Hotels, offices and clinics want a reception guide robot with a chest touchscreen. It greets visitors at the door, answers questions by voice and screen, gestures with head, arms and fingers, and leads people to a room. Staff have little time for it: it should work a full shift, return to its dock and be repaired on site. It works indoors on hard, level floors and accessible ramps, among children, wheelchair users and people who lean on it or pull at it.

It is a middle-priced product. Cost matters, but looks and safe behaviour sell it. Tooling has to pay back at a small yearly number.

The display and the floor dock already exist.

| Target or limit | Value |
|---|---|
| Yearly volume | 100 |
| Height | at most 1,700 mm |
| Width, arms hanging | at most 750 mm |
| Base on the floor | within 650 x 650 mm |
| Mass | at most 65 kg |
| Touch area | between 400 and 1,200 mm above the floor |
| Driven movements in head, arms and hands | 22 |
| Load in one hand, arm level | 0.2 kg |
| Speed on the level | at least 1 m/s |
| Ramp | 1 in 12: start, climb, hold |
| Work on one charge | 8 h |
| Person or stair edge ahead | stops short from full speed |
| Stop control | one press stops wheels and arms; screen stays on |
| Push or pull at a shoulder | 100 N, no damage, no tipping |
| Display | 26 in portrait, 345 x 612 x 19 mm, VESA 100 |
| Dock | contacts 126 and 150 mm above the floor, 20 mm left of the robot's middle, 28.4 V, 8 A |

The designer's answer:

**1. What the brief asks in newtons**

I first budgeted 50 kg, but adding up the pieces gives about 58 kg, so I size the drive for 58. Starting at 1 m/s² up 1 in 12 takes 58 x (1 + 0.82) = 106 N. Holding there takes 47 N. My arm allowances are 1.2 kg for upper arm and shoulder, 0.5 kg for the forearm and 0.3 kg for the hand. The hardest load is 100 N at a shoulder 1,205 mm up.

**2. A base that keeps its grip at the foot of a ramp**

A self-balancing base would be slim, but it falls when the stop control cuts its power. I use two driven wheels in the middle and four castors.

Fixed axles lose: at the foot of a 1 in 12 ramp the floor lies about 7 mm below the castors' line, and the wheels would hang. Each wheel therefore slides on two 12 mm hardened rods in ball bushes, 10 mm down and 12 mm up.

- Two springs of 2.6 N/mm, pressed 11.5 mm, give 60 N. With 40 N of wheel and carrier, each tyre presses with 100 N.
- The 106 N start needs a friction of 0.53 and 106 x 0.085 / 2 = 4.5 N m a wheel. The hub motors give 5.
- At the ramp's foot a tyre still presses with about 64 N. That is enough to climb steadily, not for a full-rate start: there the driver's 1 m/s² has to come down.
- Two 3 N m spring-applied brakes hold 6 / 0.085 = 71 N against 47.

**3. A steel spine inside a thin skin**

A load-bearing plastic shell would save the frame, but it would carry the torso through cemented seams. I weld two 25 x 25 x 2 steel posts to a foot plate, with gussets 330 high. Above these, 100 N at the shoulder gives 100 x 643 / 2,375 = 27 MPa.

The screen leans back 17.5° on its own steel carrier, which two braces join to rungs between the posts. Its window runs from about 526 to 1,088 mm above the floor.

**4. Shoulders that visitors will pull**

A level arm with its load asks (1.2 x 0.10 + 0.5 x 0.34 + 0.3 x 0.52 + 0.2 x 0.55) x 9.81 = 5.5 N m. The pitch and roll servos give 8.

Hanging the arm on the pitch servo's horn loses: every pull and knock on the arm would go through the gearbox's own bearings. So a hollow shaft in two 6004 bearings, 36 mm apart, carries the arm. With 100 N added to the arm's 22 N, the outer one sees (122 x 70 + 5,500) / 36 + 122 = 510 N, a tenth of its static rating. The servo only turns the shaft, by a pin in a slot.

Both shoulders and the neck sit on one 4 mm aluminium beam. It sees about 130 MPa where its bolt holes leave least metal, against a yield of 193.

**5. Twenty-two movements**

Two are in the neck, five in each arm and five in each hand.

| Axis | Needs | Has |
|---|---|---|
| Shoulder pitch, roll | 5.5 N m | 8 |
| Upper-arm twist, elbow | 2.1 N m (forearm, hand and load) | 3 |
| Neck pitch | 1 N m (1.6 kg, 60 mm off its axis) | 3 |
| Neck yaw | inertia only | 3 |
| Wrist | 0.2 N m (load 100 mm off its axis) | 1 |

A finger servo with its drum is 31 mm deep, and the palm's inside narrows from about 35 mm near the wrist to 22 mm at the knuckles, so five do not fit there. Servos fixed in the forearm would have their tendons wound up by the wrist. So five servos sit on a rack that turns with the hand inside the forearm. A servo of 0.2 N m on a 4.5 mm drum radius pulls 44 N; 5 mm off the knuckle, that is about 3 N at the fingertip before friction.

**6. Stopping before a stair or a person**

From 1.2 m/s a 1 m/s² ramp would stop the robot in 0.72 m. Two range probes in the screen's foot see the floor about 0.8 m ahead of the front castors; cliff sensors guard slow moves. That would leave 0.08 / 1.2 = 0.07 s to react, so top speed is 1 m/s: 0.5 m, and 0.3 s. Down a ramp with power cut, the brakes have 71 - 47 = 24 N to spare and from 1 m/s would need 58 / (2 x 24) = 1.2 m. So the motion computer slows to 0.5 m/s before a ramp on its map, and keeps to that while its IMU reads a fall: 1.2 x 0.5² = 0.3 m. Even at the permitted 65 kg, with 18 N to spare, it is 65 x 0.5² / (2 x 18) = 0.45 m, and 0.6 m with 0.3 s to react. Lidar and sonar must find 1 m free before it runs faster than 0.2 m/s. The bumper edge stands only 3 mm proud, so it is a last resort.

The stop button on the upper back drops the drive and servo relays. Wheels and servos lose power and the brakes close, while computers and screen stay on.

**7. Shells for a hundred robots a year**

| Family | Process | What it asks |
|---|---|---|
| Skirt, torso sides, base band, rim, hatch | ABS, vacuum formed | draft, 1.2 mm torso seams, wide screw holes |
| Bezel, rear cover, chest, back | ABS sheet, laser cut, bent hot | bends in one direction |
| Head chin and hood | ABS, moulded in aluminium tools | draft; a slide for the camera window |
| Arm and hand shells, collar | PA12, powder printed | no tools; filled and painted |
| Lugs, hatch bosses, seam straps | ABS, filament printed | solid, so that they cement to ABS |
| Neck sleeve | silicone, pressed | soft enough to spare a finger under the chin |
| Plates and brackets | steel or aluminium, laser cut, many of them bent | small holes drilled after bending |
| Housings, shafts, pillars | turned | round bodies, few set-ups |
| Wheel carriers | aluminium, milled | bores and axle slot cut from one side |

**8. Power and cables**

The work needs an estimated 86 W x 8 h = 688 Wh. 90 % of a 25.6 V, 30 Ah pack would be 691 Wh, with nothing left for age: to last a shift at 80 % of its capacity, when packs are usually changed, it must hold 688 / 0.9 / 0.8 = 956 Wh. So I take 40 Ah, which is 1,024 Wh and 8 kg. The pack is 227 mm tall and stands in a tray no larger than 30 Ah would need. Aged to 80 %, it still gives 737 Wh. The 49 Wh to spare are 6 W for the brakes still missing in the arms; if they draw more, the pack must grow again.

One 4 mm servo bus, fused at 5 A, runs along each arm through the hollow shafts, with slack at each joint. Four coded plugs at the waist part the main harness from screen, shoulders and back.

Bought parts: servos, hub motors, castors, bearings, ball bushes, display, pack, sensors, computers, drivers and buttons.

**9. Order of assembly**

1. Chassis: castors, tray, wheel carriers, motors, springs and pillars; then base band and rim.
2. Deck with lidar hood and welded frame.
3. Skirt, cemented into one shell, lowered over the frame; then contact block, electronics tray and harness.
4. Top plate and shoulder beam with its drives.
5. Screen module, side shells, chest, collar, waist plugs, back shell.
6. Battery and hatch, head, arms, and the lidar from below.

**Service:** battery and electronics come out through the rear hatch, the lidar comes out downward, and an arm unbolts at the shoulder.

**10. Check against the brief**

The wider base and the arm brakes asked for here are not in the model that follows yet, and hold up its release.

| Target | Verdict |
|---|---|
| Volume 100 | processes chosen for it, but not shown: tooling and unit cost have to be worked out for 100 a year, the head's moulds first |
| Height | met with the arms down: about 1,550 mm, head fully bowed; **missed** with an arm fully raised: 1,205 + 217 x sin 40° + 405 = 1,750 mm at the fingertips, so shoulder and elbow need a joint limit in the motion computer |
| Width | met: about 650 mm, 680 with the wrists turned 90° |
| Base | met as drawn: about 565 x 575 mm over the bumper; the wider one still has to be fitted into 650 x 650 |
| Mass | about 58 kg by estimate, without these two changes; to be weighed |
| Touch area | met: inside a window from 526 to 1,088 mm |
| 22 movements | met |
| 0.2 kg in the hand | met on the mass allowances; grip to be tested |
| Speed | met: 1 m/s takes 11.8 rad/s at the wheels, and the motors' 150 W at 5 N m allow 30 |
| Ramp | motors and brakes suffice by calculation at 58 kg, to be worked out again with the mass of wider base and arm brakes; tyre grip to be tested, and a full-rate start nearly lifts a front castor, so the robot must start more gently until the castors stand further out, and at the ramp's foot even then |
| 8 h | to be tested: 922 Wh from a new pack and 737 from an aged one, against an estimated 688 without arm brakes |
| Stopping short | 0.5 m from 1 m/s, and 0.3 m from 0.5 m/s down a ramp with power cut, against 0.8 m seen; to be tested |
| Stop control | met for wheels and screen; missed for raised arms, which lose power but sink slowly, as they have no brakes; the four servos from shoulder to elbow need spring-applied ones, their room in the arms, load on the 5 A bus, price and a release for trapped hands to be worked out |
| 100 N, no damage | posts, beam and bearings hold by calculation; the rest to be tested |
| 100 N, no tipping | **missed** |
| Display, dock | met: room for 345 x 612 x 19 mm on VESA 100; charge strips 126 and 150 mm up and 20 mm left, behind a 10 A fuse for the 8 A |

The castors carry 370 N, about 0.13 m from the middle: 370 x 0.13 / 1.205 = 40 N at the shoulder lifts the first one. A firm shove of 100 N can tip the robot. Keeping all four castors on the floor would put them 100 x 1.205 / 370 = 0.33 m out, beyond the permitted base. The castors must still move out within the 650 mm: with the wheels hanging, all 570 N resist a fall, which asks at least 100 x 1.205 / 570 = 0.21 m from the centre of mass. The final reach, on ramps too, has to be worked out, with castor swivel, wheel droop, probe aim, the cliff sensors' lead and any ballast.

Other trade-offs: the lidar sees less than 180° through its front opening, and the wrist drive has slight play. Beside the robot only the side sonar probes can find a person before it turns; their cover has to be worked out and tested before release.

design.py (build123d, millimetres) builds the pieces and their assembly, and ends with product, the parts list, where each made piece names the folder of its shop programs. Its other words: bodies: what moves as one, the first standing still; joins: how the copies of a body hold; joints: a tree, each at 0 in the pose drawn; stops: copies that meet at the end of a range; couples: gears, screws, belts and cables; rolls: how it runs on the floor; springs: their two ends; cables: drawn only; order: each copy with the way it comes from, and how far; show: about six seconds of the product at work; along: threaded on before the wire is fixed; yearly: how many are made in a year; spec: the ratings, loads, sizes and flows of such a product; drives: what moves each axis; tools: tool points with their payload. Part 1 of 5:

FILE: design.py
"""Reception guide robot with a chest touchscreen: 22 servo axes in head and arms, on two hub motors and four castors.

The robot faces -x and its left side is -y. Shells are formed, hot-bent, moulded or printed, and hang on a steel frame."""

import functools
import math
from contextlib import contextmanager

from build123d import *


# ---- Base, skirt and waist. A row is (z, front x, back x, half width, fullness); a fullness of 2 is an ellipse.
WALL, PAINT_T = 3, 0.05
MID_X = 20  # the widest line of every oval, and the frame's posts
SKIRT_ROWS = [(0, -281, 280, 286, 2.35), (96, -265, 272, 275, 2.3), (220, -241, 256, 256, 2.2), (350, -218, 233, 238, 2.15), (480, -196, 199, 220, 2.1), (620, -167, 153, 197, 2.05), (780, -118, 98, 166, 2)]
WAIST_ROWS = [(480, -193, 188, 210, 2.1), (620, -163, 142, 187, 2.05), (740, -126, 103, 162, 2), (860, -87, 83, 137, 2), (960, -54, 81, 126, 2), (1130, -6, 86, 120, 2)]
HIP_Z, HIP_SLOPE, HIP_STEP = 646, 0.68, 14  # the slanted step between skirt and waist: height at x = 0, rise a mm, height of its bevel
SKIRT_FOOT, WAIST_TOP = 96, 1078
SKIRT_TOE = -263.2  # a small flat at the foot, on which the shell lies to be routed
SEAM_DRAFT = 1.8  # the skirt parts on its middle plane
BAND_Z, BAND_INSET, BAND_OPENING = (18, 110), 4.5, 468  # rim and skirt pass over it with 1.2 and 1.5 of room, for the scatter of formed sheet
BAND_RELIEF = 0.6  # what stands on the band clears its rounded edge
RIM_Z, RIM_INSET, TAPE_Z = (30, 83), 0.3, (55, 74)
BUMPER_Z, BUMPER_PROUD = (17, 30), 3
GROOVE_Z, GROOVE_X, GROOVE_BACK, GROOVE_W = (184, 208), -209, 110, 264  # lidar groove: foot and top of its wall, nose, widest line, half width
GROOVE_RUN, GROOVE_FALL, GROOVE_RISE, GROOVE_DRAFT, BROW_R = 80, 44, 6, 1.3, 6
LIDAR_WINDOW = (164, 172, 205, 9)  # width, bottom, top, corner radius
BRACE_Z, BRACE_W, BRACE_T, BRACE_LIP = (600, 1100), 60, 4, 22
BRACE_WINDOW = (68, 594, 630, 7)
HATCH_WINDOW, HATCH_LAP, HATCH_R, HATCH_T, HATCH_GAP = (256, 250, 630, 12), (12, 20), 0.8, 2.4, 0.25  # the laps at its sides and at its ends
HATCH_SCREWS = (100, (240, 640))  # y, heights
CONTACT_NOTCH = (138, 167)  # width, top
SKIRT_LUG_TURNS, SKIRT_LUG_R, CEMENT = (24, 166), 245, 0.15  # from the back, radius, gap for the cement
WAIST_SCREW_Z, WAIST_HOLE, SHELL_HOLE, SHELL_WASHER = 1045, 6, 7, (4.3, 12, 1.6)  # skirt and screen are fixed through wide holes, under large washers
SEAM_STRAP, STRAP_HEIGHTS = (40, 180, 4), {"Knee": 350, "Waist": 800, "Spine": 900}  # width, length, thickness; the middle of each

# ---- Torso and screen housing. a runs up the screen from its foot, depth behind its face.
SCREEN_FOOT, SCREEN_TILT, HOUSING_DEPTH = (-283, 472), 17.5, 58
TORSO_W, SIDE_DEPTH, SIDE_R = 380, 11, 10
SEAM = 1.2  # between the torso's shells, for the scatter of formed and hot-bent sheet
PANEL_HOLE, PANEL_WASHER, SIDE_FLOAT = 5.5, (3.2, 9, 0.8), 2  # panels float on their screws, and side shells on the shoulders, until the seams are even
PANEL_W = TORSO_W - 2 * SIDE_DEPTH - 2 * SEAM
WINDOW_W, WINDOW_A, BEZEL_TOP = 324, (57, 646), 676
FOOT_R, CHEST_A, CHEST_R, CROTCH_A, CROTCH_R = 11, 840, 100, 497, 50
CROWN, NAPE, BACK_CORNER = (100, 1295, 250), (226, 1262, 62), (226, 1165, 52)  # x, z, radius
TOP_SEAM_X, HEEL_SEAM_A = 166.5, 18
WAIST_OPENING = (106, 88, 128)  # ahead, behind, half width
SONAR_PITCH, SONAR_D, SONAR_RING = 22, 17, 21
SCREEN_SONAR, BASE_SONAR_Z, BASE_SONAR_TURN = (24, 122), 134, 37
REAR_SONAR_TURN = 34
SIDE_SONAR_A, SIDE_SONAR_DEPTH, SIDE_SONAR_D, SIDE_SONAR_RING = (60, 86), 36, 12, 16
MIC_A, MIC_PITCH, MIC_D = 774, 32, 5
COLLAR_W, COLLAR_T, COLLAR_FRONT_Z, COLLAR_BACK_X, COLLAR_R = 194, 2, 1230, 172, 14
NECK_OPENING = 147
STOP_Z, STOP_HOLE, RELEASE_Y = 1202, 22.3, 60
VENT_X, SPEAKER_Y, SPEAKER_PITCH, FAN_SIZE, FAN_PITCH = 150, 100, 53, 60, 50
BACK_SCREW_X, LUG_Y, LUG_SIZE = (40, 192), 168, 14
COVER_REST_A, COVER_SCREW_A, COVER_SCREW_X, TOP_SCREW_X, RAIL_A = 200, 390, -30, (157.5, 174.5), (40, 660)
# Two range probes look out of the screen's foot. Each sees the floor 800 ahead of a front castor and 70 outboard of it
LOOKOUT_Y, LOOKOUT_DEPTH, LOOKOUT_TILT, LOOKOUT_SPLAY = 148, 22, 38.5, 10
LOOKOUT, LOOKOUT_SEAT, LOOKOUT_BEAM, LOOKOUT_HOLDER = (12, 24), 11, 9, (18, 24)  # the probe; from the skin to its face; the beam's room; the holder's width and reach

# ---- Neck and head. Head sizes are measured from the nod axis: u toward the back, w toward the crown.
NECK_X, NECK_D, NECK_WALL = 81, 134, 2
CUP_H, CUP_FLOOR, CUP_GROOVE, SLEEVE_BEAD, SLEEVE_STRETCH = 16, 2.4, (5, 9), 0.8, 1  # the sleeve is stretched over its cup, and its bead lies in the groove
NOD, HEAD_PITCH, NOD_RANGE, TURN_RANGE = (90, 0, 1376), 21, (-29, 11), 60
HEAD_W, HEAD_WALL = 232, 2.4
NOSE_U, NOSE_R, NOSE_LEAN = -167, 42, 6
VISOR_W, VISOR_H, VISOR_T = 45, 88, 2  # height of its middle, height, thickness
EAR_U, EAR_RING, EYE_Y, EYE_RING, RING_T = 81, (41, 60), 49, (27, 44), 3  # the opal rings go right through the visor, and stand 1 proud
# A row is a tilted section: (nose u, nose w, back u, back w, half width, nose corner radius, back corner radius). Chin and hood part at the widest.
CHIN_ROWS = [(-124, -20, 128, -20, 88, 34, 40), (-142, -16, 150, -16, 102, 38, 44), (-157, -9.5, 169, -7.5, 111, 41, 46), (-166, -3.5, 185, 7, 114.4, 42, 46), (-169.6, -0.4, 195, 26, 115.5, 42, 46)]
CHEEK_ROWS = [(-171.5, 2, 199, 45, 116, 42, 46), (-166.95, 45.5, 195, 67, 115.5, 42, 46), (-162.4, 89, 184, 89, 115, 42, 46)]
CROWN_ROWS = [(-143, 98, 176, 98, 111.5, 44, 46), (-108, 107, 164, 107, 105, 46, 46), (-56, 115, 149, 115, 95, 48, 46), (10, 122, 128, 122, 80, 46, 44)]
POD_DRAFT = 3
POD_ROWS = [(-101, 144, 126, 5), (-40, 146, 127, 12), (40, 148, 129, 20), (95, 142, 127, 24), (138, 124, 114, 24)]  # u, width, top w, edge radius
CAMERA_W, CAMERA_FACE, CAMERA_BODY = 117, (138, 16, 1.5), (120, 12, 22)
THROAT = (-101, 74, 140)  # the opening for the neck: front u, back u, width
CHIN_POSTS, CROWN_POSTS, CROWN_SEAT = ((-100, 96), 56), ((18, 92), 26), 123  # u, y; the height at which the hood rests
LED_COUNT, LIGHT_POST = {EYE_RING: 12, EAR_RING: 18}, 10  # the lamps stand as far behind a ring as they are apart, so that it glows evenly
LIGHT_SCREWS, INLAY_GAP, BOARD_T = 16, 0.1, 1.6

# ---- Arms, measured down from the shoulder's centre
SHOULDER, ARM_SPLAY = (68, 272, 1205), 3
ARM_D, ELBOW_D, CAP_D, ELBOW_BALL_D, ARM_WALL = 88, 85, 85, 90, 2.3
FORK_GAP, BALL_W, SHOULDER_NOTCH, ELBOW_NOTCH = 54.6, 53, 47, 52
BAND_AT, TWIST_AT, TWIST_SEAM, ELBOW, FOREARM = (68, 133), 146, 151, 217, 227
BOSS_D, BOSS_END, BOSS_BLEND, CAP_NECK_D, CAP_NECK = (75, 72), 235.5, 6, 66, (35.3, 50)
FOREARM_D, ELBOW_FLAT_R, ELBOW_WINDOW = (72, 59), 45.5, 61
PITCH_RANGE, ROLL_RANGE, TWIST_RANGE, ELBOW_RANGE, WRIST_RANGE = (-30, 130), (0, 80), 60, (0, 100), 90

# ---- Hands, from the wrist. The left palm faces +y. A row is (z, half breadth, back y, palm y, fullness).
PALM_ROWS = [(-1, 26, -23, 23, 2), (-12, 26, -22, 20, 2.1), (-35, 33, -23, 15, 2.5), (-62, 37, -24, 9, 3), (-88, 39, -23, 3, 3.6), (-114, 39, -18, -2, 4.4)]
PALM_ROOM = (-24, -84)
THENAR = ((-19, 8, -30), (15, 18, 25))  # centre, radii
FINGER_PITCH, FINGER_SIZE, FINGER_ROOT, FINGER_TIP = 18, (16, 15), 33, 41
KNUCKLE_Y, KNUCKLES_Z, KNUCKLE_R, TONGUE_W, PIN_D, PIN_LENGTH = -10, (-103, -104, -100, -94), 8, (8, 7), 2, 14
TENDON_OFFSET, CORD_BORE, FINGER_PLAY = 5, 2, 0.3
FINGER_POSE, FINGER_RANGE, TIP_POSE, TIP_RATIO = 8, 80, 14, 0.8
THUMB_ROOT, THUMB_POSE, THUMB_RATIO = (-20, 19, -39), 60, 0.4  # the thumb's angles count from straight out of the palm
PALM_SCREWS = [(-18, -78), (18, -78), (20, -34)]
FINGERS = ("index", "middle", "ring", "little", "thumb")

# ---- Chassis and wheels
CHASSIS_D, CHASSIS_Z, CHASSIS_T, CHASSIS_WINDOW = 512, 80, 6, (-30, 130)  # the window's middle and size
DECK_D, DECK_X, DECK_Z, DECK_T = 420, 12, 222, 5
WHEEL_D, WHEEL_W, TRACK, AXLE_D, AXLE_FLAT, AXLE_END, BRAKE_CAP = 170, 45, 380, 16, 7, 124, (84, 14)
CARRIER, CARRIER_Y, CARRIER_SLOT, CARRIER_RELIEF = (116, 30, 72), 145, (16.2, 10), 14
WHEEL_DROOP, WHEEL_RISE, AXLE_WAY = 10, 12, 95  # at the foot of a 1 in 12 ramp the floor falls 7.2 below the castors' line
AXLE_CLAMP, CLAMP_SCREW_X = (40, 30, 10), 14
ROD_X, ROD_D, BUSH_D, BUSH_LENGTH, SPRING_WASHER = 44, 12, 21, 57, (13, 24, 2.5)  # ball bush LM12LUU on an h6 shaft
SPRING_D, SPRING_WIRE, SPRING_FREE, SPRING_COILS = 18.5, 2, 77, 14  # 2.6 N/mm and 30 N each: a tyre presses with 100 N, and 370 N stay on the castors
CASTORS, CASTOR_LOBE = [(-155, 165), (185, 140)], 74  # x and y of the front and the rear pair: they swivel 2.5 inside the band
CASTOR_PLATE, CASTOR_PITCH, CASTOR_D, CASTOR_TRAIL = 50, 38, 63, 20
BATTERY, BATTERY_X, TRAY_T, TRAY_EARS = (104, 186, 227), 159, 2, (38, 20, 103)  # the ears' x from the middle and width, and their screws' y
BATTERY_ROOM, TRAY_WALL, TRAY_FLARE, LINER = 2, (140, 22), (10, 30), (130, 14, 3)  # room on each side of the pack; length and height; the lip's width and angle; foam that fills the room
STRAP_X, STRAP_W, STRAP_Y, PAD_T, PAD_SQUEEZE = 140, 50, 112, 10, 3
STRAP_SCREWS = [(STRAP_X, y) for y in (-STRAP_Y, STRAP_Y)]
DECK_PILLARS = [(-112, -CARRIER_Y), (-112, 0), (-112, CARRIER_Y), (66, 0), *STRAP_SCREWS]
BAND_PILLARS = [(245 * math.cos(math.radians(turn)), 245 * math.sin(math.radians(turn))) for turn in (55, 160, 200, 305)]
DECK_CABLES = [(100, -146), (100, 146), (-100, 60)]
CLIFF_SENSORS, CLIFF_SIZE = [(x, side * y) for x, y in ((-220, 110), (-120, 214)) for side in (-1, 1)] + [(238, 0)], (8, 32)  # ahead and outboard of each front castor, and at the back
LIDAR_X, LIDAR_Z, LIDAR_D, LIDAR_H, LIDAR_PITCH = -184, 163, 76, 41, 40
LIDAR_PLATE, LIDAR_WAY, LIDAR_SCREWS = (60, 112, 2), (84, 120), [(0, -48), (0, 48)]
LIDAR_LEAD, LEAD_NOTCH = (30, 9), 14  # y and height at which the lead leaves the lidar; the width of its notch
HOOD_X, HOOD_W, HOOD_SCREWS = (-187, -136), 180, [(x, y) for x in (-168, -144) for y in (-82, 82)]
CONTACT_X, CONTACT_W, CONTACT_TOP, STRIP_SIZE, STRIP_Y, STRIP_Z = (237, 275), 136, 166, (80, 12, 3), -20, (126, 150)
STUD, STUD_Y, STUD_SPACER, RING_TERMINAL, STUD_WASHER = (4, 16), 15, (4.2, 8, 5), (4.3, 8.5, 0.8, 18), (4.1, 7.6, 0.9)  # the stud stands off its strip's middle, clear of the dock's contact
SWITCH_AT, SWITCH_CUT, SWITCH_PANEL, SWITCH_TABS, JACK_AT = (44, 150), (19.4, 13), 1.6, (0, 7), (44, 126)
RECESS_Y, RECESS_Z, RECESS = (29, 59), (117, 160), 8  # switch and socket lie in a recess, where neither dock nor wall can reach them
RECEIVERS, RECEIVER_D, BUMPER_LEAD = [(STRIP_Y + y, sum(STRIP_Z) / 2) for y in (-18, 18)], 8, 6

# ---- Frame and electronics
TUBE, TUBE_WALL, POST_Y, POST_Z = 25, 2, 60, (232, 1146)
RUNG_H, STUD_D, BRACE_SCREW_Y = 30, 10, 18
FOOT_PLATE, FOOT_BOLTS, PLATE_T = (170, 210), [(MID_X + x, y) for x in (-65, 65) for y in (-90, 90)], 5
TOP_PLATE_X, TOP_PLATE_W, BEAM_BOLTS = (-2, 110), 156, [(x, y) for x in (46, 96) for y in (-56, 56)]
POST_CAP_X, POST_CAP_W, CAP_BOLTS = (-2, 56), 152, [(8, -30), (8, 30)]
GUSSET = (70, 330, 3)  # reach, height, thickness
TRAY_SIZE, TRAY_Z, TRAY_BARS, BAR_H, BAR_SCREW_Y = (248, 350, 3), 430, (-166, 166), 20, 36
WAIST_PANEL, WAIST_PANEL_Z, PANEL_BAR_Z = (150, 58, 2), (1046, 1100), 1087  # width, reach of the shelf, sheet; foot and top
LOOMS, LOOM_X, WAIST_SOCKET = {"left front": -66, "beam": -52, "back": 52, "right front": 66}, 32, (40, 7, 17)  # y of each loom's socket, and how far behind the posts
CLIP_Y, CLIP_Z, CLIP_D, CLIP_BAND, CLIP_REACH = 45, 1056, 15, 1.4, 15.5
# Boxed units on the tray: length, width, height, rows of sockets, and the middle (across, up)
MODULE_FOOT, MODULE_WASHER = 3, (3.2, 7, 0.5)
MODULES = {"Wheel driver": (130, 97, 31, 1, (-57, 25.5)), "Motion computer": (110, 120, 40, 2, (66, 37)), "Interaction computer": (130, 80, 28, 1, (-57, 117)),
           "Converter 12 V": (64, 48, 30, 1, (87, -48)), "Brake chopper": (64, 48, 30, 1, (87, -98)), "Edge relay": (64, 48, 24, 1, (87, -148)), "Sensor controller": (110, 60, 22, 4, (66, 130))}
POWER_BOARD, POWER_BOARD_AT, POWER_HOLES = (170, 128), (-36, -91), [(x, y) for x in (-80, 0, 80) for y in (-59, 59)] + [(-80, -12), (80, -12)]
POWER_PLUGS = {"battery": (-76, -30), "dock": (-76, 8), "socket": (-76, 40), "sense": (-64, 56), "release": (-46, 56), "switch": (-34, 56), "stop": (-22, 56), "edge": (-10, 46), "12 V": (14, 54), "data": (72, -26),
               "wheels": (-14, -54), "chopper": (11, -54), "left": (29, -54), "right": (47, -54), "neck": (65, -54)}
DISPLAY, DISPLAY_HUMP, VESA, PANE_H, PANE_ROOM = (345, 612, 13), (124, 6), 100, 576, 1.5
CARRIER_A, CARRIER_W, CARRIER_T, CARRIER_LIP, DISPLAY_PLUGS = (20, 674), 200, 1.5, 24, 608
BEZEL_BLOCKS, COVER_PILLARS = [(y, a) for y in (-70, 70) for a in (30, 666)], [(y, a) for y in (-76, 76) for a in (70, 440)]

# ---- Joints. A servo is (length, width, height, axis from the near end, horn's height).
LARGE, MEDIUM, SMALL = (62, 34, 47, 17, 4), (47, 29, 34, 14.5, 3), (34, 20, 26, 9.5, 6)
HORN_D, HORN_CIRCLE, HORN_PILOT, IDLER_BORE = 27, 20, (8, 2), (12, 10)
SIDE_HOLES = {LARGE: ((-11, -31), 12), MEDIUM: ((-19, -27), 9)}  # along the case, half pitch
BUS_SOCKET, FLANK_SOCKET = (5, 10, 4), {MEDIUM: -11, SMALL: -16}  # for a keyed 4-pole plug; along the case
END_HOLES = {LARGE: (11, 15), MEDIUM: (7, 10)}
REAR_HOLES = {MEDIUM: [(x, y) for x in (-15.5, -22.5) for y in (-10, 10)], SMALL: [(x, y) for x in (4, -9) for y in (-6, 6)]}
SERVO_TAP, SMALL_HORN_D, SMALL_HORN_CIRCLE, DRIVE_SLEEVE = 5.5, 20, 14, (3.2, 6, 3)
BRACKET_T, BEAM_T, BEAM_W, BEAM_LIP, BEAM_CABLES = 2.5, 4, 84, 24, (78, -35)
BEAM_GROMMET, DECK_GROMMET, ARM_GROMMET = (18, BEAM_T), (40, DECK_T), 12  # hole, plate
DRIVE_PLAY = 1  # on the diameter: a pitch drive is lined up in its holes before its screws are tightened
SEAT_PRESS, SEAT_PLAY = 0.02, 0.02  # the wrist's seat is N7, the others are H7; the k5 shafts and the m6 pins are drawn at their nominal sizes
SHAFT_RELIEF, END_FLOAT, SHAFT_PILOT = 0.1, 0.1, (18, 2)
BORE_D, CROSS_PIN, CABLE_HOLE_D, SHAFT_FLANGE_D = 14, (6, 20), 7, 40
PIN_RIDGES = 6.08  # the grooved pin's middle third is 6.25 over its ridges, and is drawn as it sits in its hole
COUPLER_FLANGE, COUPLER_LENGTH, COUPLER_PIN = 3, 16.5, 11.5
SHAFT_END, CABLE_AT, SLOT_W = 7.5, 20.5, CROSS_PIN[0] + 0.05  # from the horn
B6004, B6805 = (20, 42, 12), (25, 37, 7)
PITCH_HORN, PITCH_BEARINGS, PITCH_FLANGE, PITCH_FACE = 125.5, (160, 196), (179, 187), 217.5  # from the middle plane
PITCH_BODY_D, PITCH_FLANGE_D, HOUSING_BOLTS, BOSS_SCREWS, YOKE_SCREWS = 50, 76, 64, 59, 32
TWIST_BEARINGS, TWIST_FLANGE, TWIST_HORN, TWIST_TOP = (7, 22), (24, 29), 56, 93  # from the shaft's face
TWIST_BODY_D, TWIST_FLANGE_D, TWIST_PILLARS, TWIST_SCREWS, RING_SCREWS = 44, 68, 40, 32, 56
FORK_INSIDE, FORK_SCREWS, FORK_JOIN, FORK_CABLE = LARGE[2] + 2 * LARGE[4], (11, 40), (36, 57), (22, 54)
YOKE_W, CHEEK_R = 36, 17
NECK_WEB, SLEEVE_SCREWS = 88, (76, 12)
FOREARM_WEB, FOREARM_T, FOREARM_W, ROD_CIRCLE = 49, 3, 38, 54  # from the elbow; the bracket is as wide as the shell will pass over
WRIST_RODS, WRIST_ROD_D = [(x, y) for x in (-8, 8) for y in (-22.5, 22.5)], 5
WRIST_HOUSING, WRIST_BEARING, WRIST_SHAFT, WRIST_BORE, WRIST_SCREW_Z = (206, 219), 214, (196, 245), 16, 211
RACK_TOP, RACK_ROWS, RACK_COLUMN, RACK_T, RACK_FACE = 84.6, (108, 141, 174), 6.4, 7, 1  # the servos sweep 1.4 inside the rods
RACK_SCREWS, RACK_D, RACK_DEPTH, RACK_FOOT, DOG_HOLE, WRIST_FLANGE = 33, 40, 27, 5.5, 6.1, 4
MICRO, MICRO_EARS, MICRO_AXIS, DRUM_D, DRUM_Z = (22.8, 12.2, 15.9, 6.8), (32.3, 27.8, 2.5), 5.3, 11, (11.2, 15)
PALM_SCREW_Z = -11

CLEARANCE = {2: 2.4, 2.5: 2.9, 3: 3.4, 4: 4.5, 5: 5.5, 6: 6.6, 8: 9}
PITCHES = {2: 0.4, 2.5: 0.45, 3: 0.5, 4: 0.7, 5: 0.8, 6: 1, 8: 1.25}
MIN_Z, MAX_Z = (Align.CENTER, Align.CENTER, Align.MIN), (Align.CENTER, Align.CENTER, Align.MAX)
SIDES = (-1, 1)
FLIP = Rot(180, 0, 0)


# ================================================================ Helpers

def sin(degrees):
    return math.sin(math.radians(degrees))


def cos(degrees):
    return math.cos(math.radians(degrees))


def tan(degrees):
    return math.tan(math.radians(degrees))


def frame(origin, z, x=None):
    """A place whose z axis points along z."""
    return Location(Plane(origin, x_dir=x, z_dir=z))


def point(place, *at):
    return (place * Pos(*at)).position


def heading(place, *way):
    return point(place, *way) - place.position


def at_height(points, z):
    return [Pos(x, y, z) for x, y in points]


def circle_of(diameter, count=4, start=45):
    return [(diameter / 2 * cos(start + k * 360 / count), diameter / 2 * sin(start + k * 360 / count)) for k in range(count)]


def grid_of(across, along):
    return [(x * across / 2, y * along / 2) for x in SIDES for y in SIDES]


def drill(places, diameter, depth, above=0):
    """Holes that go down from each place, in the part that is being built."""
    with Locations(*[place * Pos(0, 0, above) for place in places]):
        Cylinder(diameter / 2, depth + above, align=MAX_Z, mode=Mode.SUBTRACT)


def post(places, diameter, height):
    with Locations(*places):
        Cylinder(diameter / 2, height, align=MIN_Z)


def block(x, y, z, mode=Mode.ADD):
    """A box between limits."""
    with Locations((min(x), min(y), min(z))):
        Box(abs(x[1] - x[0]), abs(y[1] - y[0]), abs(z[1] - z[0]), align=Align.MIN, mode=mode)


def spun(outside, inside):
    """A turned body from its outside and its bore, each as (diameter, z) with z rising."""
    with BuildPart() as body:
        with BuildSketch(Plane.XZ):
            with BuildLine():
                Polyline([(d / 2, z) for d, z in [*outside, *reversed(inside)]], close=True)
            make_face()
        revolve(axis=Axis.Z)
    return body.part


def steps(*lengths, edge=0.5):
    """An outline of (diameter, from, to) steps, chamfered at both ends; a bore takes a negative edge."""
    line = [(d, z) for d, *ends in lengths for z in ends]
    (first, low), (last, high) = line[0], line[-1]
    return [(first - 2 * edge, low), (first, low + abs(edge)), *line[1:-1], (last, high - abs(edge)), (last - 2 * edge, high)]


def strip(corners, thickness):
    """The edge of a bent sheet. corners are (x, y) or (x, y, radius) on one face; the sheet lies to the left of them."""
    points = [Vector(c[0], c[1]) for c in corners]
    ways = [(b - a).normalized() for a, b in zip(points, points[1:])]
    left = [Vector(-w.Y, w.X) for w in ways]
    edges, ends = [], []
    for depth in (0, thickness):
        at = points[0] + left[0] * depth
        ends.append(at)
        for k in range(1, len(points) - 1):
            reach = corners[k][2] * tan(ways[k - 1].get_angle(ways[k]) / 2)
            start, end = points[k] - ways[k - 1] * reach + left[k - 1] * depth, points[k] + ways[k] * reach + left[k] * depth
            edges += [Edge.make_line(at, start), Edge.make_tangent_arc(start, ways[k - 1], end)]
            at = end
        ends.append(points[-1] + left[-1] * depth)
        edges.append(Edge.make_line(at, ends[-1]))
    face = Face(Wire(edges + [Edge.make_line(ends[0], ends[2]), Edge.make_line(ends[1], ends[3])]))
    return face if face.normal_at().Z > 0 else -face


def channel(width, height, thickness, floor=0):
    """The edge of a U that opens upward: outside width, top, sheet and the level of its underside. Bends are one thickness inside."""
    return strip([(-width / 2, height), (-width / 2, floor, 2 * thickness), (width / 2, floor, 2 * thickness), (width / 2, height)], thickness)


def oval_radius(turn, fullness):
    return (abs(cos(turn)) ** fullness + abs(sin(turn)) ** fullness) ** (-1 / fullness)


def closed_spline(points):
    return Face(Wire([Edge.make_spline(points, periodic=True, parameters=list(range(len(points) + 1)))]))


# ================================================================ Base and skirt

def between(rows, z):
    """The row at height z, on smooth curves through the given rows."""
    k = max(0, min(len(rows) - 2, sum(row[0] <= z for row in rows) - 1))
    before, low, high, after = rows[max(k - 1, 0)], rows[k], rows[k + 1], rows[min(k + 2, len(rows) - 1)]
    step = high[0] - low[0]
    t = (z - low[0]) / step
    return [(1 + 2 * t) * (1 - t) ** 2 * low[i] + t * t * (3 - 2 * t) * high[i]
            + t * (1 - t) * step * ((1 - t) * (high[i] - before[i]) / (high[0] - before[0]) - t * (after[i] - low[i]) / (after[0] - low[0])) for i in (1, 2, 3, 4)]


def oval_point(rows, turn, z, inset=0, slope=0):
    """The point of the skin at turn degrees from the back, on the plane through z that rises by slope; inset goes into the wall."""
    height = z
    for _ in range(12 if slope else 1):
        depth = [inset * math.hypot(1, b - a) for a, b in zip(between(rows, height - 0.5), between(rows, height + 0.5))]
        front, back, half, fullness = between(rows, height)
        radius = oval_radius(turn, fullness)
        x = MID_X + radius * cos(turn) * (back - depth[1] - MID_X if cos(turn) > 0 else MID_X - front - depth[0])
        height = z + slope * x
    return Vector(x, radius * sin(turn) * (half - depth[2]), height)


def on_skin(turn, z, inset=0, rows=SKIRT_ROWS):
    """A place on the skin: its z points out of it, its x runs level along it."""
    along = oval_point(rows, turn + 0.1, z, inset) - oval_point(rows, turn - 0.1, z, inset)
    up = oval_point(rows, turn, z + 0.5, inset) - oval_point(rows, turn, z - 0.5, inset)
    return frame(oval_point(rows, turn, z, inset), along.cross(up), along)


def turn_at(y, z):
    """Degrees from the back at which the skirt's rear is y from the middle."""
    turn = 0
    for _ in range(20):
        turn += (y - oval_point(SKIRT_ROWS, turn, z).Y) / 5
    return turn


def oval_body(low, high, inset=0):
    with BuildPart() as body:
        loft([closed_spline([oval_point(SKIRT_ROWS, turn, low + (high - low) * k / 4, inset) for turn in range(0, 360, 10)]) for k in range(5)])
    return body.part


def half_oval(rows, z, slope, inset, past):
    """The left half of a section, which reaches past the seam by past."""
    points = [oval_point(rows, turn, z, inset, slope) for turn in range(180, 361, 10)]
    lean = tan(SEAM_DRAFT)
    ways = [Vector(lean, -1, lean * slope), Vector(lean, 1, lean * slope)]
    reach = [(points[1] - points[0]).length, (points[-1] - points[-2]).length]
    curve = Edge.make_spline(points, [way * length for way, length in zip(ways, reach)], parameters=list(range(len(points))), scale=False)
    corners = [points[-1], *([points[-1] + ways[1] * past, points[0] - ways[0] * past] if past else []), points[0]]
    return Face(Wire([curve, *(Edge.make_line(a, b) for a, b in zip(corners, corners[1:]))]))


def groove_outline(z, inset, tilt):
    """The wall of the lidar groove, from above. Toward the sides it runs out through the skin, and there the groove ends."""
    plan = [(GROOVE_BACK + oval_radius(turn, 2.15) * cos(turn) * (GROOVE_BACK - GROOVE_X - inset), oval_radius(turn, 2.15) * sin(turn) * (GROOVE_W - inset)) for turn in range(170, 271, 10)]
    points = [Vector(x, y, z - y * tan(tilt)) for x, y in [*plan, (300, plan[-1][1] - 30), (300, plan[0][1])]]
    corners = [*points[-3:], points[0]]
    return Face(Wire([Edge.make_spline(points[:-2], parameters=list(range(len(plan)))), *(Edge.make_line(a, b) for a, b in zip(corners, corners[1:]))]))


def lidar_groove(inset):
    foot, top, cove = GROOVE_Z[0] - inset * 0.62, GROOVE_Z[1] + inset * 0.95, 1.5 + inset * 0.55
    with BuildPart() as kept:
        loft([groove_outline(foot - GROOVE_FALL, inset - GROOVE_RUN, -GROOVE_DRAFT / 2), groove_outline(foot, inset, -GROOVE_DRAFT / 2),
              groove_outline(top - cove, inset, GROOVE_DRAFT), groove_outline(top + cove * GROOVE_RISE / GROOVE_RUN, inset - cove, GROOVE_DRAFT),
              groove_outline(top + GROOVE_RISE, inset - GROOVE_RUN, GROOVE_DRAFT)], ruled=True)
    with BuildPart() as groove:
        with BuildSketch(Plane.YZ.offset(-275)):
            Polygon((15, foot - GROOVE_FALL + 1), (15, top + GROOVE_RISE - 1), (-290, top + GROOVE_RISE + 290 * tan(GROOVE_DRAFT) - 0.5), (-290, foot - GROOVE_FALL + 1), align=None)
        extrude(amount=500, dir=(1, 0, 0))
        add(kept.part, mode=Mode.SUBTRACT)
    return groove.part


@functools.cache
def skirt_body(inset=0, past=0, beyond=0):
    """The left half of skirt, hip and waist as a solid. Its sections tilt toward the hip and level out again."""
    hip, slope = HIP_Z - 0.6 * inset, HIP_SLOPE * (1 + inset / 200)  # so that the wall keeps its thickness over the hip
    waist = hip + HIP_STEP
    skirt = [half_oval(SKIRT_ROWS, SKIRT_FOOT + (hip - SKIRT_FOOT) * k / 10, slope * (k / 10) ** 2, inset, past) for k in range(11)]
    trunk = [half_oval(WAIST_ROWS, waist + (WAIST_TOP - waist) * k / 7, slope * (1 - k / 7), inset, past) for k in range(8)]
    with BuildPart() as body:
        for sections in (skirt, [skirt[-1], trunk[0]], trunk):
            loft(sections, clean=False)
        if beyond:
            loft([half_oval(SKIRT_ROWS, SKIRT_FOOT - beyond, 0, inset, past), skirt[0]], clean=False)
            loft([trunk[-1], half_oval(WAIST_ROWS, WAIST_TOP + beyond, 0, inset, past)], clean=False)
        add(lidar_groove(inset), mode=Mode.SUBTRACT, clean=False)
    lip, *_, brow = body.edges().filter_by(lambda edge: edge.length > 100 and GROOVE_Z[0] - GROOVE_FALL < edge.center().Z < GROOVE_Z[1] + 2 * GROOVE_RISE).sort_by(Axis.Z)
    return body.part.fillet(BROW_R - inset, [lip, brow])


def window(size, side):
    """An opening across the seam, cut from the front (side -1) or from the back."""
    width, bottom, top, radius = size
    with BuildPart() as cut:
        with BuildSketch(Plane.YZ.offset(side * 60)):
            with Locations((0, (bottom + top) / 2)):
                RectangleRounded(width, top - bottom, radius)
        extrude(amount=side * 240)
    return cut.part


def base_sonars(side):
    """Half of the middle pair, and the pair on the front corner."""
    half = math.degrees(SONAR_PITCH / 2 / 272)
    return [on_skin(180 - side * turn, BASE_SONAR_Z) for turn in (half, BASE_SONAR_TURN - half, BASE_SONAR_TURN + half)]


def rear_sonar(side):
    return on_skin(side * REAR_SONAR_TURN, BASE_SONAR_Z)


def hatch_screws(side, inset=0):
    return [on_skin(turn_at(side * HATCH_SCREWS[0], z), z) * Pos(0, 0, -inset) for z in HATCH_SCREWS[1]]


def waist_screw(side):
    return on_skin(90 * side, WAIST_SCREW_Z, rows=WAIST_ROWS)


def skirt_holes(side):
    """(place, diameter) of all that is drilled in a half."""
    return [*((place, SONAR_D) for place in [*base_sonars(side), rear_sonar(side)]), *((place, CLEARANCE[3]) for place in hatch_screws(side)), (waist_screw(side), WAIST_HOLE)]


@functools.cache
def make_skirt_left():
    with BuildPart() as half:
        add(skirt_body(), clean=False)
        add(skirt_body(WALL, 1, 2), mode=Mode.SUBTRACT, clean=False)
        add([window(LIDAR_WINDOW, -1), window(BRACE_WINDOW, -1), window(HATCH_WINDOW, 1)], mode=Mode.SUBTRACT, clean=False)
        add([Solid.make_box(100, *CONTACT_NOTCH, Plane((x, -CONTACT_NOTCH[0] / 2, 0))) for x in (SKIRT_TOE - 100, CONTACT_X[0])], mode=Mode.SUBTRACT, clean=False)
        add(Solid.make_box(600, 2, 1200, Plane((-300, -CEMENT / 2, 0))), mode=Mode.SUBTRACT, clean=False)
        for place, diameter in skirt_holes(-1):
            drill([place], diameter, 6, 2)
    return half.part


def mirrored(part, plane=Plane.XZ):
    with BuildPart() as other:
        add(part.mirror(plane), clean=False)
    return other.part


def make_skirt_right():
    return mirrored(make_skirt_left())


STRAP_PLACES = {name: on_skin(0 if name == "Spine" else 180, z, rows=SKIRT_ROWS if name == "Knee" else WAIST_ROWS) for name, z in STRAP_HEIGHTS.items()}


def seam_strap(name):
    """Cemented inside the skirt, across the butt joint of its halves, which is then filled and painted over. Its back is flat."""
    (width, length, thickness), place = SEAM_STRAP, STRAP_PLACES[name]
    with BuildPart() as strap:
        with Locations((0, 0, -WALL - thickness)):
            Box(width / 2, length, 20, align=(Align.MAX if name == "Spine" else Align.MIN, Align.CENTER, Align.MIN))
        add(skirt_body(WALL, 1, 2).moved(Pos(0, 0, -CEMENT) * place.inverse()), mode=Mode.INTERSECT)
        mirror(about=Plane.YZ)
    return strap.part


def make_knee_strap():
    return seam_strap("Knee")


def make_waist_strap():
    return seam_strap("Waist")


def make_spine_strap():
    return seam_strap("Spine")


def make_base_rim():
    with BuildPart() as rim:
        add(oval_body(*RIM_Z, RIM_INSET))
        add(oval_body(RIM_Z[0] - 2, RIM_Z[1] + 2, RIM_INSET + WALL), mode=Mode.SUBTRACT)
    return rim.part


SKIRT_LUGS = [(SKIRT_LUG_R * cos(side * turn), SKIRT_LUG_R * sin(side * turn)) for side in SIDES for turn in SKIRT_LUG_TURNS]
CONTACT_SCREWS = [(CONTACT_X[0] + 7, side * 20) for side in SIDES]
BUMPER_OUTLET = on_skin(0, BUMPER_Z[1] - 4, BAND_INSET)


def band_body(inset=0, beyond=0):
    with BuildPart() as body:
        add(oval_body(BAND_Z[0] - beyond, BAND_Z[1] - inset, BAND_INSET + inset))
        fillet(body.faces().sort_by(Axis.Z)[-1].edges(), 6 - inset)
    return body.part


def make_base_band():
    """The navy tub that carries rim and skirt; it shows as the stripe between them."""
    with BuildPart() as band:
        add(band_body())
        add(band_body(WALL, 2), mode=Mode.SUBTRACT)
        drill([Pos(0, 0, BAND_Z[1])], BAND_OPENING, 5, 1)
        drill(at_height(BAND_PILLARS, BAND_Z[1]), CLEARANCE[5], 5, 1)
        drill(at_height(CONTACT_SCREWS, BAND_Z[1]), CLEARANCE[4], 5, 1)
        drill(at_height(SKIRT_LUGS, BAND_Z[1]), SHELL_HOLE, 5, 1)
        drill([BUMPER_OUTLET], BUMPER_LEAD, 2 * WALL, 1)
    return band.part


def skirt_lug(turn):
    """A block that is bonded inside the skirt and stands on the band."""
    x, y = SKIRT_LUG_R * cos(turn), SKIRT_LUG_R * sin(turn)
    with BuildPart() as lug:
        with Locations(Location((x, y, BAND_Z[1]), (0, 0, turn))):
            with Locations((12, 0, 0)):
                Box(40, 24, 18, align=MIN_Z)
            with Locations((25, 0, 0)):
                Box(40, 24, BAND_RELIEF, align=MIN_Z, mode=Mode.SUBTRACT)
        add(skirt_body(WALL, 1, 2).moved(Pos(-CEMENT * cos(turn), -CEMENT * sin(turn))), mode=Mode.INTERSECT)
        drill([Pos(x, y, BAND_Z[1]) * FLIP], 3.1, 14)
    return lug.part


@functools.cache
def make_left_rear_lug():
    return skirt_lug(-SKIRT_LUG_TURNS[0])


@functools.cache
def make_left_front_lug():
    return skirt_lug(-SKIRT_LUG_TURNS[1])


def make_right_rear_lug():
    return mirrored(make_left_rear_lug())


def make_right_front_lug():
    return mirrored(make_left_front_lug())


HATCH = (HATCH_WINDOW[0] + 2 * HATCH_LAP[0], HATCH_WINDOW[1] - HATCH_LAP[1], HATCH_WINDOW[2] + HATCH_LAP[1], HATCH_R)
HATCH_SLOTS, HATCH_LEAN = [(90, z) for z in range(350, 410, 12)], 16  # length and height of each; the lean of the slots


def hatch_slot(length, z):
    return frame(oval_point(SKIRT_ROWS, 0, z), (cos(HATCH_LEAN), 0, sin(HATCH_LEAN)), (0, 1, 0)) * SlotOverall(length, 5)


def hatch_curves(lift):
    """Level curves on the back of the skirt, lifted off it, that reach past the hatch all round."""
    low, high = HATCH[1] - 16, HATCH[2] + 16
    return [Edge.make_spline([oval_point(SKIRT_ROWS, turn, low + (high - low) * k / 8, -lift) for turn in range(-60, 61, 10)]) for k in range(9)]


def make_service_hatch():
    """Lies on the back of the skirt, over the electronics and the battery; air goes in at its slots."""
    slots = [hatch_slot(*slot).face() for slot in HATCH_SLOTS]
    with BuildPart() as hatch:
        loft([Face(Wire([inner, Edge.make_line(inner @ 1, outer @ 1), outer, Edge.make_line(outer @ 0, inner @ 0)])) for inner, outer in zip(hatch_curves(HATCH_GAP), hatch_curves(HATCH_GAP + HATCH_T))])
        add(window(HATCH, 1), mode=Mode.INTERSECT)
        for slot in slots:
            extrude(slot, 20, both=True, mode=Mode.SUBTRACT)
        drill([place for side in SIDES for place in hatch_screws(side)], CLEARANCE[3], 1, 5)
    return hatch.part


def make_hatch_boss():
    with BuildPart() as boss:
        Cylinder(5, 10, align=MAX_Z)
        drill([Pos()], 2.3, 10)
    return boss.part


def make_lidar_hood():
    """Hangs under the deck, and darkens the opening behind the lidar, which goes in through its floor. The lidar's lead rises with it into an open notch."""
    (front, back), floor, middle = HOOD_X, LIDAR_Z + WALL, Pos(LIDAR_X, 0, LIDAR_Z)
    with BuildPart() as hood:
        block(HOOD_X, (-HOOD_W / 2, HOOD_W / 2), (LIDAR_Z, DECK_Z))
        block((front, back - 2.5), (2.5 - HOOD_W / 2, HOOD_W / 2 - 2.5), (floor, DECK_Z), Mode.SUBTRACT)
        with BuildSketch(Plane.XY.offset(LIDAR_Z)):
            with Locations((LIDAR_X - 8, 0)):
                RectangleRounded(70, HOOD_W - 10, 30)
        extrude(amount=WALL)
        for x, y in HOOD_SCREWS:
            block((x - 6, x + 6), (y - math.copysign(6, y), y + math.copysign(6, y)), (DECK_Z - 14, DECK_Z))
        drill(at_height(HOOD_SCREWS, DECK_Z), 3.1, 14)
        drill([middle * FLIP], LIDAR_D + 2, WALL)
        post([middle * Pos(*at) for at in LIDAR_SCREWS], 8, 9)
        drill([middle * Pos(*at) * FLIP for at in LIDAR_SCREWS], 2.3, 9)
        block((LIDAR_X, back), (LIDAR_LEAD[0] - LEAD_NOTCH / 2, LIDAR_LEAD[0] + LEAD_NOTCH / 2), (LIDAR_Z, LIDAR_Z + LIDAR_LEAD[1] + LEAD_NOTCH / 2), Mode.SUBTRACT)
    return hood.part


def make_lidar_plate():
    length, width, thickness = LIDAR_PLATE
    with BuildPart() as plate:
        with BuildSketch():
            SlotOverall(width, length, rotation=90)
        extrude(amount=-thickness)
        drill(at_height(grid_of(LIDAR_PITCH, LIDAR_PITCH) + LIDAR_SCREWS, 0), CLEARANCE[3], thickness)
    return plate.part


STRIP_SCREWS = [(STRIP_Y + y, z) for z in STRIP_Z for y in (-30, 30)]
STRIP_STUDS = [(STRIP_Y + STUD_Y, z) for z in STRIP_Z]


def on_contact_face(y, z, depth=0):
    return frame((CONTACT_X[1] - depth, y, z), (1, 0, 0), (0, 1, 0))


def make_contact_block():
    """Insulates the charge strips, and holds the dock's two receivers, the main switch and the charge socket."""
    back, floor = CONTACT_X[1], CONTACT_X[1] - RECESS
    with BuildPart() as box:
        block(CONTACT_X, (-CONTACT_W / 2, CONTACT_W / 2), (BAND_Z[1], CONTACT_TOP))
        fillet(box.edges().filter_by(Axis.X).group_by(Axis.Z)[-1], 2)
        block((CONTACT_X[0], back - WALL), (WALL - CONTACT_W / 2, CONTACT_W / 2 - WALL), (BAND_Z[1] + WALL, CONTACT_TOP - WALL), Mode.SUBTRACT)
        block((floor - WALL, back), (RECESS_Y[0] - WALL, CONTACT_W / 2 - WALL), (BAND_Z[1] + WALL, CONTACT_TOP - WALL))
        block((floor, back), RECESS_Y, RECESS_Z, Mode.SUBTRACT)
        block((CONTACT_X[0] + 15, back), (-CONTACT_W, CONTACT_W), (BAND_Z[1], BAND_Z[1] + BAND_RELIEF), Mode.SUBTRACT)
        post(at_height(CONTACT_SCREWS, BAND_Z[1]), 10, 11)
        drill([place * FLIP for place in at_height(CONTACT_SCREWS, BAND_Z[1])], 3.1, 11)
        drill([on_contact_face(*at) for at in STRIP_SCREWS], CLEARANCE[3], WALL)
        drill([on_contact_face(*at) for at in STRIP_STUDS], STUD_SPACER[1] + 0.8, WALL)
        drill([on_contact_face(*at) for at in RECEIVERS], RECEIVER_D, WALL)
        drill([on_contact_face(*JACK_AT, RECESS)], 8.2, WALL)
        with Locations(on_contact_face(*SWITCH_AT, RECESS)):
            Box(*SWITCH_CUT, 2 * WALL, mode=Mode.SUBTRACT)
        with Locations(on_contact_face(*SWITCH_AT, RECESS + SWITCH_PANEL)):
            Box(SWITCH_CUT[0] + 6, SWITCH_CUT[1] + 4, WALL, align=MAX_Z, mode=Mode.SUBTRACT)  # thins the wall for the switch's catches
    return box.part


def make_charge_strip():
    """Two screws only hold it. The current leaves by a spacer on its clinched stud, which clamps the lead's ring metal to metal."""
    length, width, thickness = STRIP_SIZE
    with BuildPart() as bar:
        with BuildSketch():
            SlotOverall(length, width)
        extrude(amount=thickness)
        drill([Pos(y - STRIP_Y, 0, thickness) for y, _ in STRIP_SCREWS[:2]], 3, thickness)
        drill([Pos(STUD_Y, 0, thickness)], STUD[0], thickness)
    return bar.part


# ================================================================ Torso and screen housing

def on_screen(a, depth=0):
    """x and z of the point that lies a up the screen from its foot, and depth behind its face."""
    return (SCREEN_FOOT[0] + a * sin(SCREEN_TILT) + depth * cos(SCREEN_TILT), SCREEN_FOOT[1] + a * cos(SCREEN_TILT) - depth * sin(SCREEN_TILT))


def toward(start, end, x):
    """The point at x on the line from start to end."""
    return (x, start[1] + (end[1] - start[1]) * (x - start[0]) / (end[0] - start[0]))


def on_line(start, end, x, y=0):
    """A place at x on a flat of the torso's outline: its z points out of the torso, its x along -y."""
    x, z = toward(start, end, x)
    return frame((x, y, z), (end[1] - start[1], 0, start[0] - end[0]), (0, -1, 0))


SCREEN = frame((SCREEN_FOOT[0], 0, SCREEN_FOOT[1]), (-cos(SCREEN_TILT), 0, sin(SCREEN_TILT)), (0, -1, 0))  # its y runs up the screen, its z toward the visitor
TOE, HEEL = (*on_screen(0), FOOT_R), (*on_screen(0, HOUSING_DEPTH), FOOT_R)
CHEST, CROTCH = (*on_screen(CHEST_A), CHEST_R), (*on_screen(CROTCH_A, HOUSING_DEPTH), CROTCH_R)
TORSO_CORNERS = [TOE, HEEL, CROTCH, BACK_CORNER, NAPE, CROWN, CHEST]
WINDOW_MID = sum(WINDOW_A) / 2
CARRIER_DEPTH = WALL + DISPLAY[2] + DISPLAY_HUMP[1]
STOP = frame((NAPE[0], 0, STOP_Z), (1, 0, 0), (0, 1, 0))
RELEASE = STOP * Pos(RELEASE_Y, 0)


def underside(x, y=0):
    return on_line(CROTCH, BACK_CORNER, x, y)


def foot_screw(side):
    return on_line(TOE, HEEL, on_screen(0, HOUSING_DEPTH / 2)[0], side * LUG_Y)


def back_screws(side):
    return [underside(x, side * LUG_Y) for x in BACK_SCREW_X] + [on_line(NAPE, CROWN, TOP_SCREW_X[1], side * LUG_Y)]


def cover_edge(a, side):
    return on_line(HEEL, CROTCH, on_screen(a, HOUSING_DEPTH)[0], side * LUG_Y)


def cover_screws(side):
    return [cover_edge(COVER_SCREW_A, side), underside(COVER_SCREW_X, side * LUG_Y)]


def chest_screw(side):
    return on_line(NAPE, CROWN, TOP_SCREW_X[0], side * LUG_Y)


def panel_rests(side):
    return [on_line(CHEST, TOE, on_screen(BEZEL_TOP)[0], side * LUG_Y), cover_edge(COVER_REST_A, side)]


def screen_sonars():
    return [SCREEN * Pos(side * SCREEN_SONAR[1] + half * SONAR_PITCH / 2, SCREEN_SONAR[0]) for side in SIDES for half in SIDES]


def lookout_window(side):
    """Its y points ahead and a little outward."""
    return on_line(TOE, HEEL, on_screen(0, LOOKOUT_DEPTH)[0], side * LOOKOUT_Y) * Rot(0, 0, side * LOOKOUT_SPLAY)


def lookout_beam(side):
    return lookout_window(side) * Rot(-LOOKOUT_TILT, 0, 0)


def side_sonars(side):
    return [frame((x, side * TORSO_W / 2, z), (0, side, 0)) for x, z in (on_screen(a, SIDE_SONAR_DEPTH) for a in SIDE_SONAR_A)]


def pitch_axis(side):
    """The shoulder's pitch axis: its z runs outward from the middle plane, its x up."""
    return frame((SHOULDER[0], 0, SHOULDER[2]), (0, side, 0), (0, 0, 1))

def cover_brace_a():
    return (BRACE_Z[0] + BRACE_LIP / 2 - on_screen(0, HOUSING_DEPTH)[1]) / cos(SCREEN_TILT)


def torso_outline(inset=0):
    with BuildSketch(Plane.XZ) as outline:
        Polygon(*[c[:2] for c in TORSO_CORNERS], align=None)
        for x, z, radius in TORSO_CORNERS:
            fillet(outline.vertices().sort_by_distance((x, z))[0], radius)
        if inset:
            offset(amount=-inset)
    return outline.sketch


def side_tray(inset=0, past=0):
    """The body of the left side shell."""
    with BuildPart() as tray:
        extrude(torso_outline(inset).moved(Pos(0, inset - TORSO_W / 2, 0)), SIDE_DEPTH - inset + past, (0, 1, 0))
        fillet(tray.faces().sort_by(Axis.Y)[0].edges(), SIDE_R - inset)
    return tray.part


def shoulder_opening(side):
    """Clears the bearing housing and the boss's screws, wherever the side shell floats to."""
    with BuildSketch(pitch_axis(side) * Pos(0, 0, TORSO_W / 2)) as opening:
        Circle(PITCH_BODY_D / 2 + SIDE_FLOAT)
        for turn in (0, 90):
            SlotCenterToCenter(BOSS_SCREWS, 3 + 2 * SIDE_FLOAT, rotation=turn)
    return opening.sketch


@functools.cache
def make_side_shell_left():
    with BuildPart() as shell:
        add(side_tray())
        add(side_tray(WALL, 1), mode=Mode.SUBTRACT)
        extrude(shoulder_opening(-1), -WALL, mode=Mode.SUBTRACT)
        drill(side_sonars(-1), SIDE_SONAR_D, WALL)
    return shell.part


def make_side_shell_right():
    return mirrored(make_side_shell_left())


def bent_panel(corners, width=PANEL_W, thickness=WALL):
    with BuildPart() as panel:
        extrude(Plane.XZ * strip(corners, thickness), width / 2, both=True)
    return panel.part


def make_screen_bezel():
    with BuildPart() as bezel:
        add(bent_panel([on_screen(BEZEL_TOP), TOE, HEEL, on_screen(HEEL_SEAM_A, HOUSING_DEPTH)]))
        with BuildSketch(Plane(SCREEN)):
            with Locations((0, WINDOW_MID)):
                RectangleRounded(WINDOW_W, WINDOW_A[1] - WINDOW_A[0], 2)
        extrude(amount=-WALL, mode=Mode.SUBTRACT)
        drill(screen_sonars(), SONAR_D, WALL)
        drill([foot_screw(side) for side in SIDES], PANEL_HOLE, WALL)
        with BuildSketch(*[lookout_window(side) * Pos(0, -WALL / 2 * tan(LOOKOUT_TILT)) for side in SIDES]):
            SlotOverall(LOOKOUT_BEAM / cos(LOOKOUT_TILT) + WALL * tan(LOOKOUT_TILT), LOOKOUT_BEAM, rotation=90)
        extrude(amount=-WALL, mode=Mode.SUBTRACT)
    return bezel.part


def make_lookout_holder():
    """Cemented inside the bezel's foot, over a slot; it aims a range probe."""
    (width, reach), beam = LOOKOUT_HOLDER, Rot(-LOOKOUT_TILT, 0, 0)
    with BuildPart() as holder:
        with Locations(beam * Pos(0, 0, -reach)):
            Box(width, width, reach + width, align=MIN_Z)
        split(bisect_by=Plane.XY.offset(-WALL - 0.1), keep=Keep.BOTTOM)
        drill([beam * Pos(0, 0, -LOOKOUT_SEAT)], LOOKOUT[0] + 0.3, reach)
        drill([beam], LOOKOUT_BEAM, LOOKOUT_SEAT, width)
    return holder.part


def waist_opening(reach):
    """One half of the oval through which the waist enters the torso."""
    with BuildPart() as opening:
        with BuildSketch(Plane(underside(MID_X))):
            Ellipse(WAIST_OPENING[2], reach)
        extrude(amount=2 * WALL, both=True)
    return opening.part


def make_screen_rear_cover():
    back = SCREEN * Pos(0, 0, -HOUSING_DEPTH) * Rot(0, 180, 0)
    with BuildPart() as cover:
        add(bent_panel([on_screen(HEEL_SEAM_A + SEAM, HOUSING_DEPTH), CROTCH, toward(CROTCH, BACK_CORNER, MID_X - SEAM)]))
        add(waist_opening(WAIST_OPENING[0]), mode=Mode.SUBTRACT)
        with BuildSketch(Plane(back)):
            with Locations((0, cover_brace_a())):
                RectangleRounded(BRACE_W + 8, 44, 4)
        extrude(amount=-WALL, mode=Mode.SUBTRACT)
        drill([back * Pos(y, a) for y, a in COVER_PILLARS], CLEARANCE[4], WALL)
        drill([place for side in SIDES for place in cover_screws(side)], PANEL_HOLE, WALL)
    return cover.part


def make_back_shell():
    """The service cover of the torso, with the stop button, the brakes' release button, the speakers and the fan."""
    with BuildPart() as shell:
        add(bent_panel([toward(CROTCH, BACK_CORNER, MID_X), BACK_CORNER, NAPE, toward(NAPE, CROWN, TOP_SEAM_X)]))
        add(waist_opening(WAIST_OPENING[1]), mode=Mode.SUBTRACT)
        drill([STOP, RELEASE], STOP_HOLE, WALL + 1, 1)
        drill([place for side in SIDES for place in back_screws(side)], PANEL_HOLE, WALL)
        for y, pitch in ((-SPEAKER_Y, SPEAKER_PITCH), (0, FAN_PITCH), (SPEAKER_Y, SPEAKER_PITCH)):
            drill([underside(VENT_X, y) * Pos(*at) for at in grid_of(pitch, pitch)], CLEARANCE[3], WALL)
            with BuildSketch(Plane(underside(VENT_X, y))):
                with GridLocations(0, 8, 1, 5):
                    SlotOverall(40, 4)
            extrude(amount=-WALL, mode=Mode.SUBTRACT)
    return shell.part


NECK_PLACE = on_line(CROWN, CHEST, NECK_X - 2)


def chest_panel():
    with BuildPart() as panel:
        add(bent_panel([toward(NAPE, CROWN, TOP_SEAM_X - SEAM), CROWN, CHEST, on_screen(BEZEL_TOP + SEAM)]))
        drill([SCREEN * Pos((k - 1.5) * MIC_PITCH, MIC_A) for k in range(4)], MIC_D, WALL)
        drill([chest_screw(side) for side in SIDES], PANEL_HOLE, WALL)
    return panel.part


def make_chest_shell():
    with BuildPart() as shell:
        add(chest_panel())
        drill([NECK_PLACE], NECK_OPENING, 50, 1)
    return shell.part


def make_shell_lug():
    """Nests in a side shell's round corner and under its rim, and is cemented there on a jig that holds all lugs by their pilots; a panel lies on it."""
    with BuildPart() as lug:
        block((LUG_Y - TORSO_W / 2 + WALL + 0.1, LUG_SIZE / 2), (-LUG_SIZE / 2, LUG_SIZE / 2), (-WALL - LUG_SIZE, -WALL))
        with BuildSketch(Plane.YZ):
            with Locations((0, -WALL - LUG_SIZE / 2)):
                outline = Rectangle(LUG_SIZE, LUG_SIZE)
            chamfer(outline.vertices().group_by(Axis.Y)[-1], 3)
        fillet(lug.edges().filter_by(Axis.Y).group_by(Axis.X)[0].sort_by(Axis.Z)[-1], SIDE_R - WALL)
        extrude(amount=2 * LUG_SIZE, both=True, mode=Mode.INTERSECT)
        drill([Pos(0, 0, -WALL)], 2.3, LUG_SIZE)
    return lug.part


# The lap rail's section: (inward from the side shell's wall, depth behind the screen's face)
RAIL_SECTION = [(7, WALL + 0.1), (13.5, WALL + 0.1), (13.5, 6.5), (4, SIDE_R + 6), (0.1, SIDE_R + 6), (0.1, SIDE_R)]


def make_lap_rail():
    """Cemented into a side shell's corner, along the screen; it laps behind the edge of the bezel."""
    with BuildPart() as rail:
        with BuildSketch():
            Polygon(*RAIL_SECTION, align=None)
        extrude(amount=RAIL_A[1] - RAIL_A[0])
    return rail.part


def make_bezel_block():
    with BuildPart() as spacer:
        Box(30, 12, CARRIER_DEPTH - WALL, align=MIN_Z)
        drill([FLIP], 3.1, 15)
    return spacer.part


BEAM_Z = POST_Z[1] + 2 * PLATE_T
NECK_TWIST = frame((NECK_X, 0, BEAM_Z + BEAM_T + TWIST_TOP), (0, 0, -1), (1, 0, 0))
NECK_FLOOR = NECK_TWIST.position.Z


def make_collar():
    """The navy saddle round the neck. Its cup is screwed to the neck's housing, and so holds the chest shell down, which floats under it."""
    floor, bore = NECK_FLOOR - TWIST_FLANGE[0], NECK_D + 4
    with BuildPart() as skin:
        extrude(torso_outline(-COLLAR_T - 0.1), COLLAR_W, both=True)
    with BuildPart() as collar:
        with BuildSketch(Plane.XY.offset(COLLAR_FRONT_Z)):
            with Locations((on_screen(MIC_A + 20, -COLLAR_T)[0], 0)):
                RectangleRounded(COLLAR_BACK_X - on_screen(MIC_A + 20, -COLLAR_T)[0], COLLAR_W, COLLAR_R, align=(Align.MIN, Align.CENTER))
        extrude(amount=80)
        extrude(torso_outline(-0.1), COLLAR_W, both=True, mode=Mode.SUBTRACT)
        post([Pos(NECK_X, 0, floor)], bore + 4.8, 80)
        add(skin.part, mode=Mode.INTERSECT)
        drill([Pos(NECK_X, 0, floor + WALL) * FLIP], bore, 90)
        drill([Pos(NECK_X, 0, floor + WALL)], TWIST_BODY_D + 1, WALL)
        drill([Pos(NECK_X + x, y, floor + WALL) for x, y in grid_of(TWIST_PILLARS, TWIST_PILLARS)], 12.4, WALL)
        drill([Pos(NECK_X, side * RING_SCREWS / 2, floor + WALL) for side in SIDES], CLEARANCE[3], WALL)
    return collar.part


# ================================================================ Neck and head

HEAD = Pos(NOD) * Rot(0, -HEAD_PITCH, 0)
FACE = Pos(NOSE_U, 0, VISOR_W) * Rot(0, NOSE_LEAN, 0)  # the front of the head shell, in the head's own axes
PLATE_W = MEDIUM[0] - MEDIUM[3]  # the head plate lies on the nod servo's end
CHIN_SCREWS, CROWN_SCREWS = ([(u, side * y) for u in along for side in SIDES] for along, y in (CHIN_POSTS, CROWN_POSTS))
CHIN_W = CHIN_ROWS[0][1]
EYES = [FACE * frame((0, side * EYE_Y, 0), (-1, 0, 0), (0, 1, 0)) for side in SIDES]
EARS = [frame((EAR_U, side * HEAD_W / 2, VISOR_W), (0, side, 0), (1, 0, 0)) for side in SIDES]
LIGHTS = [(place, EYE_RING) for place in EYES] + [(place, EAR_RING) for place in EARS]
CAMERA = Pos(POD_ROWS[0][0], 0, CAMERA_W) * Rot(0, POD_DRAFT, 0) * frame((0, 0, 0), (-1, 0, 0), (0, -1, 0))
